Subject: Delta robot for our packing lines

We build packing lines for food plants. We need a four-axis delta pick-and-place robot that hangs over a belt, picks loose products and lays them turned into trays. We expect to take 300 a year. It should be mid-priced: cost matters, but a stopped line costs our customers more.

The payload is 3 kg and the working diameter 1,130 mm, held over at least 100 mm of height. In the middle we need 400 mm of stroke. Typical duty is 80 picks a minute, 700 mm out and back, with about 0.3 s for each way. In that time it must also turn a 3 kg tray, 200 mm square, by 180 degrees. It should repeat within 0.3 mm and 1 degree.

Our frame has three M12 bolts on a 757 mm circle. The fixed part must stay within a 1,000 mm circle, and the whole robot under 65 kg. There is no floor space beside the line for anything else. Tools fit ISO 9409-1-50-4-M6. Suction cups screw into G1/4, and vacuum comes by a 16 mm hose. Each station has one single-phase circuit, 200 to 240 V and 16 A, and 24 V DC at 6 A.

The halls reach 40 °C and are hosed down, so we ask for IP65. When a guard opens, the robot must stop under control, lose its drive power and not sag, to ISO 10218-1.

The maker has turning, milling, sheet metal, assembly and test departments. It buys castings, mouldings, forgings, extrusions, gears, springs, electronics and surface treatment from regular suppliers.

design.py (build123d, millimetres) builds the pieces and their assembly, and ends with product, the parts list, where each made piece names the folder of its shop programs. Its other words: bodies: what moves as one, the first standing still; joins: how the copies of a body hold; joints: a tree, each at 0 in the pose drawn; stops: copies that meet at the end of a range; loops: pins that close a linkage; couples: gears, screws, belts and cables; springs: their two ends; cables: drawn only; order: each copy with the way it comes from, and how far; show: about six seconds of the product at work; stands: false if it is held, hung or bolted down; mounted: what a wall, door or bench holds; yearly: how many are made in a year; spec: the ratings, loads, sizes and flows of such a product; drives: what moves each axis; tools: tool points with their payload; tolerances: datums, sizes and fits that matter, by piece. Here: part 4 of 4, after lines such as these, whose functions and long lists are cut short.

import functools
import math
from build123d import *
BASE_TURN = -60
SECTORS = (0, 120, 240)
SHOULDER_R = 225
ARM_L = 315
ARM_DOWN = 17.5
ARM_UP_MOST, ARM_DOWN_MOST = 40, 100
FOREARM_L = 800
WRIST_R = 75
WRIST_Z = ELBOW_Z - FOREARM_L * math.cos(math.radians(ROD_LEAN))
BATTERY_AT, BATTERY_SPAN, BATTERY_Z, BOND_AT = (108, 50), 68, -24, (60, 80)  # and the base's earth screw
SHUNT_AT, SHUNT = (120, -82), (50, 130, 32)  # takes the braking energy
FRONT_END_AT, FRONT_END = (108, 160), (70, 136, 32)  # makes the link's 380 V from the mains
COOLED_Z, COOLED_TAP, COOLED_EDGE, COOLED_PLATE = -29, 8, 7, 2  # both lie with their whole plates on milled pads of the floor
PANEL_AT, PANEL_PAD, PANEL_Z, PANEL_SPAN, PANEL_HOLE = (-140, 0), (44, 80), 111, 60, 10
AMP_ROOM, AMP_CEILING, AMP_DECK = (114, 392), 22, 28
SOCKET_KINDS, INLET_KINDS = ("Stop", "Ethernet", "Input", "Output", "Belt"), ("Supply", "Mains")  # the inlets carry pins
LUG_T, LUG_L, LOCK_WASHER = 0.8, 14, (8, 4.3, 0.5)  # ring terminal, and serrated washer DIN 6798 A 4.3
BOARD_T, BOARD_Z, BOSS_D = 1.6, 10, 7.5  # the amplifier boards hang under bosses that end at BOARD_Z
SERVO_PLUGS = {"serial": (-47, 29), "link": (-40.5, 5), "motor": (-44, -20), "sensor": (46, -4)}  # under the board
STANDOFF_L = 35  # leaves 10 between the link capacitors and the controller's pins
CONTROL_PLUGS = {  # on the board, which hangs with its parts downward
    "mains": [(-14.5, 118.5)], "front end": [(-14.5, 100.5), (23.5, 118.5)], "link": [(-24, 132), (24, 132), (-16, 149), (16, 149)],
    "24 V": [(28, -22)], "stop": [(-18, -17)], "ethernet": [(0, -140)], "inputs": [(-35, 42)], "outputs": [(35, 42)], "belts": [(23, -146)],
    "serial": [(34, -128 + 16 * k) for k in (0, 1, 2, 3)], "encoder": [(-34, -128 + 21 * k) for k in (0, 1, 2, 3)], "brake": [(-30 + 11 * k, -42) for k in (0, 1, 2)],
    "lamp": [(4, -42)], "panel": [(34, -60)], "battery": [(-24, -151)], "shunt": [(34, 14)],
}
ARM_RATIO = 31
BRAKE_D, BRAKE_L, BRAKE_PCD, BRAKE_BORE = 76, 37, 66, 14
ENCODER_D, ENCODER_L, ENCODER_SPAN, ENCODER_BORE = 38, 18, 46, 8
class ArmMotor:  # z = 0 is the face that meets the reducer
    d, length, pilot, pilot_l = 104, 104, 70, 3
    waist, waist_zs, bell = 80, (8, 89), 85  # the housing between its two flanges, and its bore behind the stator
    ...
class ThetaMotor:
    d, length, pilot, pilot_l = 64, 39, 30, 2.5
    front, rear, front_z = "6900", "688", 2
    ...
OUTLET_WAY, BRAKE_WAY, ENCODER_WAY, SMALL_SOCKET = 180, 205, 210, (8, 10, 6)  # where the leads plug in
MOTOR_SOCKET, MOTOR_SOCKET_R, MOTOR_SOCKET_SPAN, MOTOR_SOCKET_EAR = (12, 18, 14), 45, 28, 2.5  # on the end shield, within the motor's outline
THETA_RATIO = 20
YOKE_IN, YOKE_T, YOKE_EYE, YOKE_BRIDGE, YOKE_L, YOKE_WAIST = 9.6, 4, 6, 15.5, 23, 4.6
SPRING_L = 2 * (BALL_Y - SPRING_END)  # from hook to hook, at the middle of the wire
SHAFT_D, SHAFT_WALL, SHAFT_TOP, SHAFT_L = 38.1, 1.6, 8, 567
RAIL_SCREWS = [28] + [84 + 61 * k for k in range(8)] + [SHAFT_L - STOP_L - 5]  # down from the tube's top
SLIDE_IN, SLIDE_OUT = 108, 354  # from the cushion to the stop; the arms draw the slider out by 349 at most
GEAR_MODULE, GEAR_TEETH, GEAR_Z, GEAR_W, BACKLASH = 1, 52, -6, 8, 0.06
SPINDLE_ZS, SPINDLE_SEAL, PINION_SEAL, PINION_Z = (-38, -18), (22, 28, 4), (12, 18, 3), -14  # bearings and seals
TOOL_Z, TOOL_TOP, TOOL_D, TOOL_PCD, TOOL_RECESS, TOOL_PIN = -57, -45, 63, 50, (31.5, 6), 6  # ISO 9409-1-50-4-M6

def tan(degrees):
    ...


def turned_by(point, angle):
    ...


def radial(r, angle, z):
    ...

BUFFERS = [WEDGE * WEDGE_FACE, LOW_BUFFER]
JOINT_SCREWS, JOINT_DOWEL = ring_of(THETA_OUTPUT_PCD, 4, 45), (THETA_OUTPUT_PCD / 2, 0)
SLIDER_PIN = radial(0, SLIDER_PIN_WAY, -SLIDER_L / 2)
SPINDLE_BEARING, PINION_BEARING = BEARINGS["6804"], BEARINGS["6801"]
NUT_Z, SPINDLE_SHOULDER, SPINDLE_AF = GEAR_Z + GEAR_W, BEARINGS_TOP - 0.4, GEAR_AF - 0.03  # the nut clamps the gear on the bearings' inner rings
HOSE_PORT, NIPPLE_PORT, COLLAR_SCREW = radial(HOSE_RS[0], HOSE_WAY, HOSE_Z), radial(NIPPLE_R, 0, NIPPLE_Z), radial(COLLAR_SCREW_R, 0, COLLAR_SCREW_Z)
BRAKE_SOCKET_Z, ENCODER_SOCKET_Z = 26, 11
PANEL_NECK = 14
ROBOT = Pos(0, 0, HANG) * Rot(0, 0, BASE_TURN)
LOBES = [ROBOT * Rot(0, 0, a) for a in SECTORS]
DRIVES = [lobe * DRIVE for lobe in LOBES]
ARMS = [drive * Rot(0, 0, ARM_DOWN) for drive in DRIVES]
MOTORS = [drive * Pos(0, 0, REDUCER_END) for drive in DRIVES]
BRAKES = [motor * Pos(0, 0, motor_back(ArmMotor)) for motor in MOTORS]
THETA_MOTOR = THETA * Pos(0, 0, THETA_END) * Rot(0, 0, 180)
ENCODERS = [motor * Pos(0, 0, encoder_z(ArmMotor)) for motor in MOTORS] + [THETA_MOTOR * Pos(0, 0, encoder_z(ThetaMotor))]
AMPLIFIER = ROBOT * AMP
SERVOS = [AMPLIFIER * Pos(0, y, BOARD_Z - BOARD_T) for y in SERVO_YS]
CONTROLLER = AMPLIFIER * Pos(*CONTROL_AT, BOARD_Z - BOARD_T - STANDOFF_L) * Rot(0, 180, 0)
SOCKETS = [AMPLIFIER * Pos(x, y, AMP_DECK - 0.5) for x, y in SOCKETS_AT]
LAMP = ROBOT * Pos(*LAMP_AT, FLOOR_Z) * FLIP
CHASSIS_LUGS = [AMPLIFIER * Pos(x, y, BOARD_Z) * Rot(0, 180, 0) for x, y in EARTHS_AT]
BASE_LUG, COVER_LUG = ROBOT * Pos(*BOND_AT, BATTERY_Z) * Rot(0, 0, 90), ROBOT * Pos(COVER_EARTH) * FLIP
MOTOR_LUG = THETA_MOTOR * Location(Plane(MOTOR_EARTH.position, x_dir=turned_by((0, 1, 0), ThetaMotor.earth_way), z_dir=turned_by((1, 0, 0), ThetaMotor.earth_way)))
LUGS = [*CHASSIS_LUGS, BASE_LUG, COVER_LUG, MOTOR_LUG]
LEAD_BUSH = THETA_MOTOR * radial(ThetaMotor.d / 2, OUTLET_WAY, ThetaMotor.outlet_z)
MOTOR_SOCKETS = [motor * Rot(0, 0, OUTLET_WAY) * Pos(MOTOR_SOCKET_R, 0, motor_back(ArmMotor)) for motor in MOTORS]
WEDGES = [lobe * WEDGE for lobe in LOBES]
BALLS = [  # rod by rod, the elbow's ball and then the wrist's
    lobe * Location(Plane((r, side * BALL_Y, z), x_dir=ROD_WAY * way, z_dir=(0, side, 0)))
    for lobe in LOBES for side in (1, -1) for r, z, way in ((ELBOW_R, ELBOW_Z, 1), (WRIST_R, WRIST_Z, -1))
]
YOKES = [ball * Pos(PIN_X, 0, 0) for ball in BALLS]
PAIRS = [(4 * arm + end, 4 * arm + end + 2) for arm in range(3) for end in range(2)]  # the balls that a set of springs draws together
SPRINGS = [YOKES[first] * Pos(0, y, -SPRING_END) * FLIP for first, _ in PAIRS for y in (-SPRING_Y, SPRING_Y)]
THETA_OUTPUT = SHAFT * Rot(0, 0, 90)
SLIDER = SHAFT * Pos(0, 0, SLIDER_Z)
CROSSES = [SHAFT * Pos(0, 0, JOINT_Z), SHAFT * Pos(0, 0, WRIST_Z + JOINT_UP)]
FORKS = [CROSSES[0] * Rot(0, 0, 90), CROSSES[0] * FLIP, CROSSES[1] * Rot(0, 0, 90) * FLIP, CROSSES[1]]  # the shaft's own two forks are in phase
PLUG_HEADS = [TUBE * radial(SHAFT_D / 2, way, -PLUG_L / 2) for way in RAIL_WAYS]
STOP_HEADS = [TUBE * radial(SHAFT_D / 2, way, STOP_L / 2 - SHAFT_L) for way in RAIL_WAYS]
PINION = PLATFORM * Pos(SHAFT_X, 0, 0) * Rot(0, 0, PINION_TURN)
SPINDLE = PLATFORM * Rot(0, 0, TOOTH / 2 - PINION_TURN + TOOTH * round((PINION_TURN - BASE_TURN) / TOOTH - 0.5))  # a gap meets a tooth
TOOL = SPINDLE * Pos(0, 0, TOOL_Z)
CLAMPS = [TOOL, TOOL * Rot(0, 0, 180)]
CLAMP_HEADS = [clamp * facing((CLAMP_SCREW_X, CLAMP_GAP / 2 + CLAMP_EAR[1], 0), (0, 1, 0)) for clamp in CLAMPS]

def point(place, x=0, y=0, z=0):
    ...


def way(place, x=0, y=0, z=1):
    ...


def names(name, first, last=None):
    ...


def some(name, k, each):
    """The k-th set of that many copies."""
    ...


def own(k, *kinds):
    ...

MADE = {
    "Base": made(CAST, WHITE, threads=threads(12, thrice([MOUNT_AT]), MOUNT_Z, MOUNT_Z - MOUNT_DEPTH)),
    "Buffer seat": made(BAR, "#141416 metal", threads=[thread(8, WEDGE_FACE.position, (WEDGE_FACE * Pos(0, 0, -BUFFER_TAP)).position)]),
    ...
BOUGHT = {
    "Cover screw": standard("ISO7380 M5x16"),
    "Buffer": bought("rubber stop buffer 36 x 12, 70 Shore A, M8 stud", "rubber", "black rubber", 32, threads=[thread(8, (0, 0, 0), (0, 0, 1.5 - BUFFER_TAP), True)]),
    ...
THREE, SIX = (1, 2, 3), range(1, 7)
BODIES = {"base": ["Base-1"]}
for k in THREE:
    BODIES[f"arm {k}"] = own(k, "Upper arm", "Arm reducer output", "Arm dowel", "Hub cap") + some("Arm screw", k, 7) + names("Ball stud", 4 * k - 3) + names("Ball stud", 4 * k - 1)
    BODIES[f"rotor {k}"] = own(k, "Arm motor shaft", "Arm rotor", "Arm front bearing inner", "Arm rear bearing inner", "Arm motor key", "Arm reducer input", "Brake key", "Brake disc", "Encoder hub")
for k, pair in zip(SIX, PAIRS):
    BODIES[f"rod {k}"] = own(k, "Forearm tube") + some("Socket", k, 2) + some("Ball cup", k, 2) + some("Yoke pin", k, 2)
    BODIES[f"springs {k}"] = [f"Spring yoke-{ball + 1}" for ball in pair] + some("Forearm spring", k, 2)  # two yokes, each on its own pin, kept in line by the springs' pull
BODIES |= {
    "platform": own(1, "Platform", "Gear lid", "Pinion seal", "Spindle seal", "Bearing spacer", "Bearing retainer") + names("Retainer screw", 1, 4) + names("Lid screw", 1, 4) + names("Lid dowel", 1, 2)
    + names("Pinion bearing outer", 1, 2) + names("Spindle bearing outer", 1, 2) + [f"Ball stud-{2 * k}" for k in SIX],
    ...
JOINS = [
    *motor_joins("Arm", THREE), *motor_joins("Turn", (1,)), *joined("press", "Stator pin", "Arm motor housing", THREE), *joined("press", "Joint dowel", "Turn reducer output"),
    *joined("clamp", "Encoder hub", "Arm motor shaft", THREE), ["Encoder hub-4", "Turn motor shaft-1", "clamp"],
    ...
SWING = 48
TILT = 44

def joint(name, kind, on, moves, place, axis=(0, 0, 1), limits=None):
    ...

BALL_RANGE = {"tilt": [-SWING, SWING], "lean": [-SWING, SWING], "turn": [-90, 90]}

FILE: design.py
# The ranges of shoulders and turn are the controller's limits, which it nears no faster than it can stop: the buffers stand 4 degrees past the shoulders', and the turn has no stop.
# A buffer takes a runaway arm's 24 J in 6 mm, with about 340 N m through the reducer, whose rating for emergency stops is 420.
# The controller also keeps the platform in its work space: with all arms above level the slider meets its cushion, and with one far down and the others high the shaft would meet the base
# Downward the arms halt the platform before the slider meets the stop in the tube's foot, which catches it when the forearms are off.
# Each ball joint, here and among the loops, is an open half cup that the springs hold on its ball, and that a crash pulls off
JOINTS = [
    *[joint(f"shoulder {k}", "hinge", "base", f"arm {k}", DRIVES[k - 1], limits=[-ARM_UP_MOST - ARM_DOWN, ARM_DOWN_MOST - ARM_DOWN]) for k in THREE],
    joint("turn", "hinge", "base", "drive fork", CROSSES[0], limits=[-360, 360]),
    *[joint(f"motor {k}", "hinge", "base", f"rotor {k}", place) for k, place in enumerate(MOTORS + [THETA_MOTOR], 1)],
    *[joint(f"elbow {k}", "ball", f"arm {(k + 1) // 2}", f"rod {k}", BALLS[2 * k - 2], limits=BALL_RANGE) for k in SIX],
    joint("wrist", "ball", "rod 5", "platform", BALLS[9], limits=BALL_RANGE),
    *[joint(f"yokes {k}", "hinge", f"rod {first // 2 + 1}", f"springs {k}", YOKES[first], (0, 1, 0), [-SWING, SWING]) for k, (first, _) in zip(SIX, PAIRS)],
    joint("upper cross", "hinge", "drive fork", "upper cross", CROSSES[0], (0, 1, 0), [-TILT, TILT]),
    joint("shaft tilt", "hinge", "upper cross", "tube", CROSSES[0], (1, 0, 0), [-TILT, TILT]),
    joint("telescope", "slide", "tube", "slide", SLIDER, limits=[-SLIDE_OUT, SLIDE_IN]),
    joint("lower cross", "hinge", "slide", "lower cross", CROSSES[1], (1, 0, 0), [-TILT, TILT]),
    joint("pinion", "hinge", "platform", "pinion", PINION),
    joint("flange", "hinge", "platform", "tool", SPINDLE),
    joint("swivel", "hinge", "tool", "swivel", TOOL) | {"holds_by": ["Swivel O-ring-1", "Vacuum adaptor-1"]},
]


def pinned(first, second, place, reach):
    """A pin along the y axis of place, which closes a loop in two eyes."""
    return [{"between": [first, second], "at": point(place, y=side * reach), "axis": way(place, 0, 1, 0)} for side in (-1, 1)]


LOOPS = [
    *[{"between": [f"rod {k}", "platform"], "type": "ball", "at": point(BALLS[2 * k - 1])} for k in SIX if k != 5],
    *[eye for k, (_, second) in zip(SIX, PAIRS) for eye in pinned(f"springs {k}", f"rod {second // 2 + 1}", YOKES[second], YOKE_IN + YOKE_T / 2)],
    *pinned("lower cross", "pinion", CROSSES[1], 8),
]
COUPLES = [
    *[{"follows": f"motor {k}", "drive": f"shoulder {k}", "ratio": ARM_RATIO, "between": own(k, "Arm reducer input", "Arm reducer output"), "unit": True} for k in THREE],
    {"follows": "motor 4", "drive": "turn", "ratio": THETA_RATIO, "between": own(1, "Turn reducer input", "Turn reducer output"), "unit": True},
    {"follows": "flange", "drive": "pinion", "ratio": -1, "between": own(1, "Spindle gear", "Pinion")},
]


# ---- Order of assembly

def put(what, place=ROBOT, side=(0, 0, 1), travel=40, **more):
    return {"put": [what] if isinstance(what, str) else what, "from": way(place, *side), "travel": travel, **more}


def group(name, first, *steps):
    return {"group": name, "steps": [{"put": [first] if isinstance(first, str) else first}, *steps]}


def bearing(name, k):
    return own(k, f"{name} inner", f"{name} outer")


BELOW, ASIDE = (0, 0, -1), (1, 0, 0)


def earth_steps(lug, travel=40):
    return [put(name, lug, travel=travel) for name in own(LUGS.index(lug) + 1, "Earth lug", "Earth washer", "Earth screw")]


def motor_steps(kind, k, encoder, place):
    """One motor, built and shut on the bench; a mandrel on the shaft's end leads the magnets through the stator."""
    braked = kind == "Arm"
    leads = [put(f"Motor socket-{k}", place), put(some("Motor socket screw", k, 2), place)] if braked else [put("Turn lead bush-1", LEAD_BUSH, travel=15), *earth_steps(MOTOR_LUG)]
    return [
        group(f"{kind} rotor {k}", f"{kind} motor shaft-{k}",
              put(f"{kind} rotor-{k}", place, travel=170), put(bearing(f"{kind} front bearing", k), place, BELOW, 60), put(bearing(f"{kind} rear bearing", k), place, travel=90),
              put([f"{kind} motor key-{k}"] + [f"Brake key-{k}"] * braked, place, ASIDE, 40)),
        group(f"{kind} shield {k}", f"{kind} motor shield-{k}", put(f"{kind} wave washer-{k}", place, BELOW, 20)),
        group(f"{kind} motor {k}", f"{kind} motor housing-{k}",
              put(own(k, f"{kind} stator", f"{kind} windings"), place, travel=100), *[put(f"Stator pin-{k}", place, ASIDE, 20)] * braked, put(f"@{kind} rotor {k}", place, travel=150),
              put(f"@{kind} shield {k}", place, travel=80), put(some(f"{kind} shield screw", k, 2), place), *leads,
              *[put(own(k, "Brake body", "Brake armature", "Brake disc"), place, travel=60), put(f"Encoder plate-{k}", place), put(some("Brake screw", k, 3), place, travel=60)] * braked,
              put(own(encoder, "Encoder case", "Encoder hub"), place), put(some(f"{kind} encoder screw", k, 2), place)),
    ]


def drive_steps(k):
    place = DRIVES[k - 1]
    return [
        group(f"reducer {k}", own(k, "Arm reducer case", "Arm reducer output", "Arm reducer input"), put(f"Arm reducer O-ring-{k}", place, BELOW), put(f"Arm dowel-{k}", place, BELOW)),
        put(f"@reducer {k}", place, travel=310), put(some("Arm reducer screw", k, 8), place, travel=280),
        *motor_steps("Arm", k, k, place), put(f"@Arm motor {k}", place, travel=230), put(some("Arm motor screw", k, 4), place, travel=210),
        put(f"Seal ring-{k}", place, BELOW, 30), put(f"Shoulder seal-{k}", place, BELOW, 20),
        group(f"drive cover {k}", f"Drive cover-{k}", put(f"Cover O-ring-{k}", place, BELOW, 10)), put(f"@drive cover {k}", place, travel=30), put(f"Cover set screw-{k}", side=BELOW),
        put(f"Buffer seat-{k}", WEDGES[k - 1], travel=15), put(some("Buffer seat screw", k, 2), WEDGES[k - 1], travel=30),
        *[put(name, LOBES[k - 1] * at, travel=15) for name, at in zip(some("Buffer", k, 2), BUFFERS)],
    ]


def arm_steps(k):
    place = ARMS[k - 1]
    return [
        group(f"arm {k}", f"Upper arm-{k}", *[put(f"Ball stud-{n}", BALLS[n - 1], travel=20) for n in (4 * k - 3, 4 * k - 1)]),
        put(f"@arm {k}", place, BELOW, 10), put(some("Arm screw", k, 7), place, BELOW, 70), put(f"Hub cap-{k}", place, BELOW, 15),
    ]


def rod_group(k):
    """On the bench: a jig with two balls sets the sockets' distance and turns both cups the same way while they are bonded."""
    balls = (2 * k - 1, 2 * k)
    return group(f"rod {k}", f"Forearm tube-{k}", *[put(f"Socket-{n}", BALLS[n - 1], (-1, 0, 0), 25) for n in balls], put(some("Ball cup", k, 2), BALLS[2 * k - 1], BELOW, 20),
                 *[step for n in balls for step in (put(f"Spring yoke-{n}", YOKES[n - 1], BELOW, 30), put(f"Yoke pin-{n}", YOKES[n - 1], (0, 1, 0), 30))])


def forearm_steps(arm):
    """The two rods go onto their balls together, one from each side, and are held until their springs are hooked."""
    pair = (2 * arm - 1, 2 * arm)
    return [*map(rod_group, pair), *[put(f"@rod {k}", BALLS[2 * k - 1], travel=15) for k in pair], *[put(some("Forearm spring", k, 2), YOKES[PAIRS[k - 1][0]], ASIDE, 20) for k in pair]]


# The harness is laid and plugged before the cover and the amplifier go on, and the springs are stretched to hook them in; neither has a step
ORDER = [
    {"put": ["Base-1"]},
    *[step for k in THREE for step in drive_steps(k)],
    put(own(1, "Lamp body", "Lamp lens"), LAMP), put("Lamp nut-1", LAMP, BELOW),
    put(["Battery pack-1", "Shunt regulator-1", "Mains front end-1"], travel=130), put(names("Battery screw", 1, 2) + names("Floor unit screw", 1, 8), travel=130), *earth_steps(BASE_LUG, 130),
    group("turn reducer", own(1, "Turn reducer case", "Turn reducer output", "Turn reducer input"), put("Turn reducer O-ring-1", side=BELOW), put("Joint dowel-1", side=BELOW)),
    put("@turn reducer", travel=60), put(names("Turn reducer screw", 1, 4)),
    *motor_steps("Turn", 1, 4, THETA_MOTOR), put("@Turn motor 1"), put(names("Turn motor screw", 1, 4), travel=60),
    group("cover", "Top cover-1", put("Cover gasket-1", side=BELOW), *earth_steps(COVER_LUG)),
    put("@cover", travel=110), put(names("Cover screw", 1, 18)), put("Status panel-1"), put(names("Panel screw", 1, 2)),
    *[group(f"amplifier board {k}", f"Amplifier board-{k}", put(f"Power module-{k}", AMPLIFIER)) for k in range(1, 5)],
    group("amplifier", "Amplifier chassis-1",
          put([f"{kind} socket-1" for kind in SOCKET_KINDS + INLET_KINDS], AMPLIFIER), put(names("Contact insert", 1, 5) + names("Pin insert", 1, 2), AMPLIFIER, BELOW),
          *[step for lug in CHASSIS_LUGS for step in earth_steps(lug)], *[put(f"@amplifier board {k}", AMPLIFIER, BELOW) for k in range(1, 5)],
          put(names("Module screw", 1, 8), AMPLIFIER, BELOW), put(names("Board screw", 1, 8) + names("Standoff", 1, 8), AMPLIFIER, BELOW),
          put("Controller board-1", AMPLIFIER, BELOW), put(names("Controller screw", 1, 8), AMPLIFIER, BELOW),
          put("Amplifier gasket-1", AMPLIFIER, BELOW, 80)),
    put("@amplifier", AMPLIFIER, travel=80), put(names("Sealing washer", 1, 8), AMPLIFIER), put(names("Amplifier screw", 1, 8), AMPLIFIER, travel=60),
    *[step for k in THREE for step in arm_steps(k)],
    group("tube head", "Tube head-1", put("Tube cushion-1", side=BELOW)),
    group("tube", "Shaft tube-1",
          put(names("Guide rail", 1, 3), side=BELOW, travel=SHAFT_L), *[put(some("Tube screw", k, len(RAIL_SCREWS)), PLUG_HEADS[k - 1], travel=10) for k in THREE],
          put("@tube head"), *[put(f"Plug screw-{k}", place, travel=10) for k, place in enumerate(PLUG_HEADS, 1)],
          put(["Joint fork-1", "Joint cross-1", "Joint fork-2"], travel=20), put("Fork pin-2", FORKS[1], ASIDE, 35), put("Joint flange-1", travel=20), put("Fork pin-1", FORKS[0], ASIDE, 35)),
    put("@tube", side=BELOW, travel=120),
    *[{"put": [f"Joint screw-{k}"], "path": [[0, 0, -30], [11 * v for v in way(THETA_OUTPUT, *at, 0)], [0, 0, -110]]} for k, at in enumerate(JOINT_SCREWS, 1)],
    group("welded rod", "Shaft rod-1", put("Rod sleeve-1", travel=90), put(["Joint fork-3", "Joint cross-2", "Rod fork-1"], side=BELOW, travel=20)),
    group("slide", "@welded rod", put("Slider-1", travel=90), put("Slider pin-1", SLIDER * SLIDER_PIN)),
    group("pinion", "Pinion-1", put(bearing("Pinion bearing", 1), side=BELOW), put(bearing("Pinion bearing", 2))),
    group("lid", "Gear lid-1", put("Pinion seal-1")),
    group("platform", "Platform-1",
          *[put(f"Ball stud-{2 * k}", BALLS[2 * k - 1], travel=20) for k in SIX], put(names("Lid dowel", 1, 2)), put("Spindle seal-1", side=BELOW), put("Tool flange-1", side=BELOW, travel=60),
          put(bearing("Spindle bearing", 1), travel=60), put(["Bearing spacer-1", "Spindle spacer-1"], travel=60), put(bearing("Spindle bearing", 2)),
          put("Bearing retainer-1"), put(names("Retainer screw", 1, 4)),
          put("Spindle gear-1"), put("Spindle nut-1"), put("@pinion"), put("@lid"), put(names("Lid screw", 1, 4)), put("@slide"), put("Fork pin-3", FORKS[2], ASIDE, 25)),
    put("@platform", side=BELOW, travel=SHAFT_L - SLIDE_IN),
    {"put": ["Shaft stop-1"], "path": [[0, 0, -15], [0, 40, 0]]}, *[put(f"Shaft stop screw-{k}", place, travel=10) for k, place in enumerate(STOP_HEADS, 1)],
    *[step for k in THREE for step in forearm_steps(k)],
    group("swivel", "Swivel body-1", put("Swivel O-ring-1", travel=10), put("Swivel O-ring-2", side=BELOW, travel=15), put("Hose port-1", TOOL * HOSE_PORT), put("Air nipple-1", TOOL * NIPPLE_PORT)),
    group("adaptor", "Vacuum adaptor-1", put("Tool dowel-1"), put("@swivel", side=BELOW, travel=80), put("Swivel collar-1", side=BELOW), put("Collar screw-1", TOOL * COLLAR_SCREW)),
    put("@adaptor", side=BELOW, travel=20),
    *[put(f"Clamp half-{k}", place, (0, 1, 0)) for k, place in enumerate(CLAMPS, 1)], *[put(f"Clamp screw-{k}", place, travel=20) for k, place in enumerate(CLAMP_HEADS, 1)],
]



def reach(x, y, z, turn, seconds):
    """The joint values that shift the platform by x, y, z; the hose holds the swivel still."""
    move = {"turn": turn, "swivel": turn}
    for k, sector in zip(THREE, SECTORS):
        along, across = turned_by((x, y), -BASE_TURN - sector)
        out, down = along + WRIST_R - SHOULDER_R, -WRIST_Z - z
        far = math.hypot(out, down)
        angle = math.atan2(down, out) - math.acos((ARM_L**2 + far**2 + across**2 - FOREARM_L**2) / (2 * ARM_L * far))
        move[f"shoulder {k}"] = round(math.degrees(angle) - ARM_DOWN, 1)
    return {"move": move, "seconds": seconds}


SHOW = [
    reach(-330, -80, -40, 0, 0.9), reach(-330, -80, -160, 0, 0.45), reach(-330, -80, -40, 0, 0.45),
    reach(330, -120, -40, 180, 1.2), reach(330, -120, -160, 180, 0.45), reach(330, -120, -40, 180, 0.45),
    reach(0, 200, -220, -180, 1.1), reach(0, 0, 0, 0, 1),
]


# ---- Cables

def lead(d, finish, *corners, sheath=0):
    """A cable in the base through the corners, which it takes in bends of four diameters: its own, or those of the sheath that it runs in."""
    at = [corner.position for corner in corners]
    ways = [(b - a).normalized() for a, b in zip(at, at[1:])]
    through = [(at[0], ways[0])]
    for before, corner, after, came, goes in zip(at, at[1:], at[2:], ways, ways[1:]):
        cut = (sheath or d) * max(4 * tan(came.get_angle(goes) / 2), 2)
        cut = min(cut, (corner - through[-1][0]).length - 0.5, (after - corner).length * (0.95 if after == at[-1] else 0.55))
        through += [(corner - came * cut, came), (corner + goes * cut, goes)]
    return {"d": d, "finish": finish, "through": [["base", [round(v, 2) for v in p], [round(v, 4) for v in w]] for p, w in through + [(at[-1], ways[-1])]]}


def control_plug(name, k, drop):
    return [CONTROLLER * Pos(*CONTROL_PLUGS[name][k], z) for z in (BOARD_T + 1.2, drop)]


def servo_plug(name, k, drop):
    return [SERVOS[k] * Pos(*SERVO_PLUGS[name], -z) for z in (1.2, STANDOFF_L + BOARD_T + drop)]


def socket_tail(kind, drop):
    return [SOCKETS[(SOCKET_KINDS + INLET_KINDS).index(kind)] * Pos(0, 0, -z) for z in (17, AMP_DECK - BOARD_Z + BOARD_T + STANDOFF_L + drop)]


def floor_unit(at, size, along, rise=28):
    """The last two corners of a cable that goes to a unit on the floor."""
    return [ROBOT * Pos(at[0], at[1] + along, COOLED_Z + size[2] + z) for z in (rise, 0)]


def crimp(lug, straight):
    """The last two corners of an earth wire."""
    return [lug * Pos(LUG_L + x, 0, 2) for x in (straight, 0)]


def outlet(place, angle, z, r, reach_):
    """The last two corners of a cable that goes radially into a motor, brake or encoder."""
    return [place * radial(v, angle, z) for v in (reach_, r)]


def trunk(arm, z, shift):
    """The way from under the amplifier to an arm's drive."""
    corners = ([(95, 95)], [(-10, -112), (-135, -75)], [])[arm]
    return [ROBOT * Pos(x + shift, y - shift, z) for x, y in corners]


def motor_way(k):
    """The corners of a motor's cable, from under its amplifier board to the motor."""
    start = servo_plug("motor", MOTOR_BOARDS[k], (66, 36, 66, 40)[k])[1]
    if k == 3:
        return [start, ROBOT * Pos(20, -20, 46), THETA_MOTOR * radial(43, OUTLET_WAY, -20), *outlet(THETA_MOTOR, OUTLET_WAY, ThetaMotor.outlet_z, ThetaMotor.stator / 2, 43)]
    return [start, *trunk(k, 22, 0), *[MOTOR_SOCKETS[k] * Pos(x, y, MOTOR_SOCKET[2] + z) for x, y, z in ((44, 24, -40), (44, 24, 24), (0, 0, 24), (0, 0, -4))]]


MOTOR_BOARDS, MOTOR_CABLES = (3, 0, 1, 2), [ArmMotor.cable] * 3 + [ThetaMotor.cable]  # which amplifier board drives which motor
BLACK, GREY, ORANGE, GREEN = "black rubber", "grey plastic", "orange plastic", "green plastic"

# Mains: 8.4 A at 230 V and 1800 W, 10.7 A at 200 V and 2 kW. Mains socket > controller: in each pole a fuse T12.5A in a 16 A holder and a 16 A relay > front end on the floor:
# the 380 V link, 5.2 A > controller > amplifier boards
# Earth: inlet > chassis, and from the chassis a wire each to base and cover; every wire has a lug, a screw and a serrated washer of its own
# Braking energy, 72 J from full speed, 29 A in pulses: the front end's link terminals > 2 x 2.5 mm2 > shunt regulator on its pad of the floor,
# whose warning contact makes the controller slow down before the cut-out opens
# 24 V, from a supply of 6 A: supply socket > controller > fuse of 5 A: relays, brakes, lamp, panel, outputs, and the 5 V and 3.3 V converters for processor and encoders
# 3.6 V: battery > controller > the four encoders' turn counters
# Motors 1 to 3: 4.4 A rated and 11 A peak, rms (motor 4: 0.6 and 1.8 A), each from the power module of its amplifier board, which measures each phase to 20 A and shuts down by itself at 23 A,
# by a shielded orange cable of 4 x 1 mm2 (motor 4: 4 x 0.25). Its earth core and shield join the motor's housing to the chassis, by the plug's fourth pole and a screw of the board;
# a pair in it takes the winding's PT1000 to the amplifier, and the controller slows the cycle from 100 C and stops it at 120
# 15 V, 0.3 A, on the link's minus: 24 V behind both stop relays > isolating converter on the controller > gate drivers and processors of the amplifier boards
# Amplifier boards: link and 15 V by a black cable of 3 x 0.75 mm2, set points by a serial line through optocouplers
# Brakes 1 to 3: 0.63 A each, switched on the controller, by a grey cable of 2 x 0.25 mm2; a changeover relay feeds them while both stop relays are in, and else from the panel's release button
# Encoders 1 to 4: 5 V, battery and RS-485, from the controller, by a green cable of 3 pairs
# Stop socket: two channels of opposite polarity, so that a short between them drops both; each holds one force-guided relay, whose contacts the processor reads back.
# When either opens, the drives brake on their path within 0.05 s and the brakes close (stop category 1). Its relay follows 0.2 to 0.7 s later, held by a capacitor alone:
# it takes away the gate supply, and with it the torque, and the brakes' feed, and opens both mains poles. Without gate supply a transistor empties the link through a PTC, to 60 V in a second
# Input, output and belt sockets: twelve 24 V inputs (vacuum switch, part sensors, camera trigger), eight 24 V outputs of 0.1 A (vacuum and blow-off valves), two 24 V belt encoders
# The plugs of the mains side are rated for 600 V, and none is of a kind that the 24 V side has.
# The harness is tied to self-adhesive mounts, and has loops long enough to lay the amplifier beside its opening and to unplug a motor outside its port; only its ways are drawn
CABLES = [
    *[lead(d, colour, *socket_tail(kind, drop), *control_plug(plug, 0, drop)[::-1]) for d, colour, kind, plug, drop in (
        (6, BLACK, "Mains", "mains", 46), (4.5, GREY, "Supply", "24 V", 54), (4.5, "yellow plastic", "Stop", "stop", 60), (5, GREEN, "Ethernet", "ethernet", 72),
        (6, GREY, "Input", "inputs", 66), (6, GREY, "Output", "outputs", 40), (5, GREEN, "Belt", "belts", 48))],
    lead(3, GREEN, SOCKETS[-1] * Pos(-3, 0, -17), SOCKETS[-1] * Pos(-3, 0, -46), CHASSIS_LUGS[0] * Pos(50, 0, 30), *crimp(CHASSIS_LUGS[0], 36)),
    lead(3, GREEN, *crimp(CHASSIS_LUGS[1], 10)[::-1], CHASSIS_LUGS[1] * Pos(24, 0, 90), BASE_LUG * Pos(50, 0, 50), *crimp(BASE_LUG, 36)),
    lead(3, GREEN, *crimp(CHASSIS_LUGS[2], 10)[::-1], CHASSIS_LUGS[2] * Pos(24, 0, 60), *crimp(COVER_LUG, 40)),
    *[lead(6, BLACK, *control_plug("front end", k, 58), *floor_unit(FRONT_END_AT, FRONT_END, 30 * k)) for k in range(2)],
    lead(7, BLACK, *floor_unit(FRONT_END_AT, FRONT_END, -40, 24)[::-1], *floor_unit(SHUNT_AT, SHUNT, 35, 24)),
    lead(3, GREY, *control_plug("shunt", 0, 58), *floor_unit(SHUNT_AT, SHUNT, 0)),
    *[lead(5, BLACK, *control_plug("link", k, 44 + 5 * k), *servo_plug("link", k, 44 + 5 * k)[::-1]) for k in range(4)],
    *[lead(3, GREY, *control_plug("serial", k, 28 + 4 * k), *servo_plug("serial", k, 28 + 4 * k)[::-1]) for k in range(4)],
    *[lead(d, ORANGE, servo_plug("motor", MOTOR_BOARDS[k], 0)[0], *motor_way(k)) for k, d in enumerate(MOTOR_CABLES)],
    *[lead(2, GREY, *servo_plug("sensor", MOTOR_BOARDS[k], -10), servo_plug("motor", MOTOR_BOARDS[k], -10)[1], *motor_way(k), sheath=d) for k, d in enumerate(MOTOR_CABLES)],
    lead(1.6, GREEN, servo_plug("motor", MOTOR_BOARDS[3], 0)[0], *motor_way(3)[:-2], THETA_MOTOR * radial(43, OUTLET_WAY, ThetaMotor.earth_z), *crimp(MOTOR_LUG, 14), sheath=ThetaMotor.cable),
    *[lead(3, GREY, *control_plug("brake", arm, 52 + 4 * arm), *trunk(arm, 32, 6), *outlet(BRAKES[arm], BRAKE_WAY, BRAKE_SOCKET_Z, BRAKE_D / 2 + 1, 85)) for arm in range(3)],
    *[lead(4, GREEN, *control_plug("encoder", 3 - arm, 46 - 5 * arm), *trunk(arm, 40, -6), ENCODERS[arm] * radial(80, ENCODER_WAY, -30),
           *outlet(ENCODERS[arm], ENCODER_WAY, ENCODER_SOCKET_Z, ENCODER_D / 2 + 1, 40)) for arm in range(3)],
    lead(4, GREEN, *control_plug("encoder", 0, 32), ROBOT * Pos(5, -50, 60), ENCODERS[3] * radial(41, ENCODER_WAY, -60), *outlet(ENCODERS[3], ENCODER_WAY, ENCODER_SOCKET_Z, ENCODER_D / 2 + 1, 41)),
    *[lead(1.6, colour, *[at * Pos(x, 0, 0) for at in control_plug("lamp", 0, 62)], LAMP * Pos(2 * x, 0, -60), LAMP * Pos(2 * x, 0, -30)) for x, colour in ((-1.25, "red plastic"), (1.25, BLACK))],
    lead(3, BLACK, *control_plug("battery", 0, 70), ROBOT * Pos(*BATTERY_AT, 14), ROBOT * Pos(*BATTERY_AT, BATTERY_Z + 18)),
    lead(4, GREY, *control_plug("panel", 0, 30), ROBOT * Pos(-30, -80, 72), ROBOT * Pos(*PANEL_AT, 72), ROBOT * Pos(*PANEL_AT, PANEL_Z - PANEL_NECK)),
]

product = {
    "name": "Four-axis delta robot, 1130 mm",
    "yearly": 300,
    "pieces": {name: {"folder": name.lower().replace(" ", "_"), **piece} for name, piece in MADE.items()} | BOUGHT,
    "bodies": BODIES,
    "joins": JOINS,
    "joints": JOINTS,
    "loops": LOOPS,
    "couples": COUPLES,
    "stops": [
        {"joint": "telescope", "at": SLIDE_IN, "between": ["Rod sleeve-1", "Tube cushion-1"]},
        {"joint": "telescope", "at": -SLIDE_OUT, "between": ["Slider-1", "Shaft stop-1"]},
    ],
    "springs": [{"copy": f"Forearm spring-{n}", "from": [f"springs {(n + 1) // 2}", point(place)], "to": [f"springs {(n + 1) // 2}", point(place, z=SPRING_L)]} for n, place in enumerate(SPRINGS, 1)],
    "drives": [  # the shoulders: 4 N m and 4000 rpm through 31:1 at 94%; the amplifiers hold the peak to the reducers' 250 N m
        *[{"joint": f"shoulder {k}", "by": own(k, "Arm stator", "Arm rotor"), "rated": 116, "peak": 250, "speed": 770, "brake": True} for k in THREE],
        {"joint": "turn", "by": own(1, "Turn stator", "Turn rotor"), "rated": 7.7, "peak": 22, "speed": 1500, "brake": False},
    ],
    "tools": [{"on": "Tool flange-1", "at": point(TOOL), "payload_kg": 3}],
    "tolerances": {"Tool flange": {  # the hexagon is gauged, so that the gear goes on with next to no play
        "general": "ISO 2768-mK", "datums": [[0, TOOL_PCD / 2, TOOL_Z], [SPINDLE_BEARING[0] / 2, 0, SPINDLE_ZS[1]]],
        "features": [{"at": point(Rot(0, 0, a), SPINDLE_AF / 2, 0, GEAR_Z), "place": 0.012} for a in range(30, 360, 60)],
    }},
    "cables": CABLES,
    "order": ORDER,
    "show": SHOW,
    "stands": False,
    "mounted": ["Base-1"],
    "spec": {
        "grams": 52000,
        "volts": 230, "watts": 1800, "ip": 65, "ambient": 40,
        "mates": [["Tool flange-1", "PCD 50"], ["Base-1", "M12"], ["Vacuum adaptor-1", "G1/4"]],
    },
}
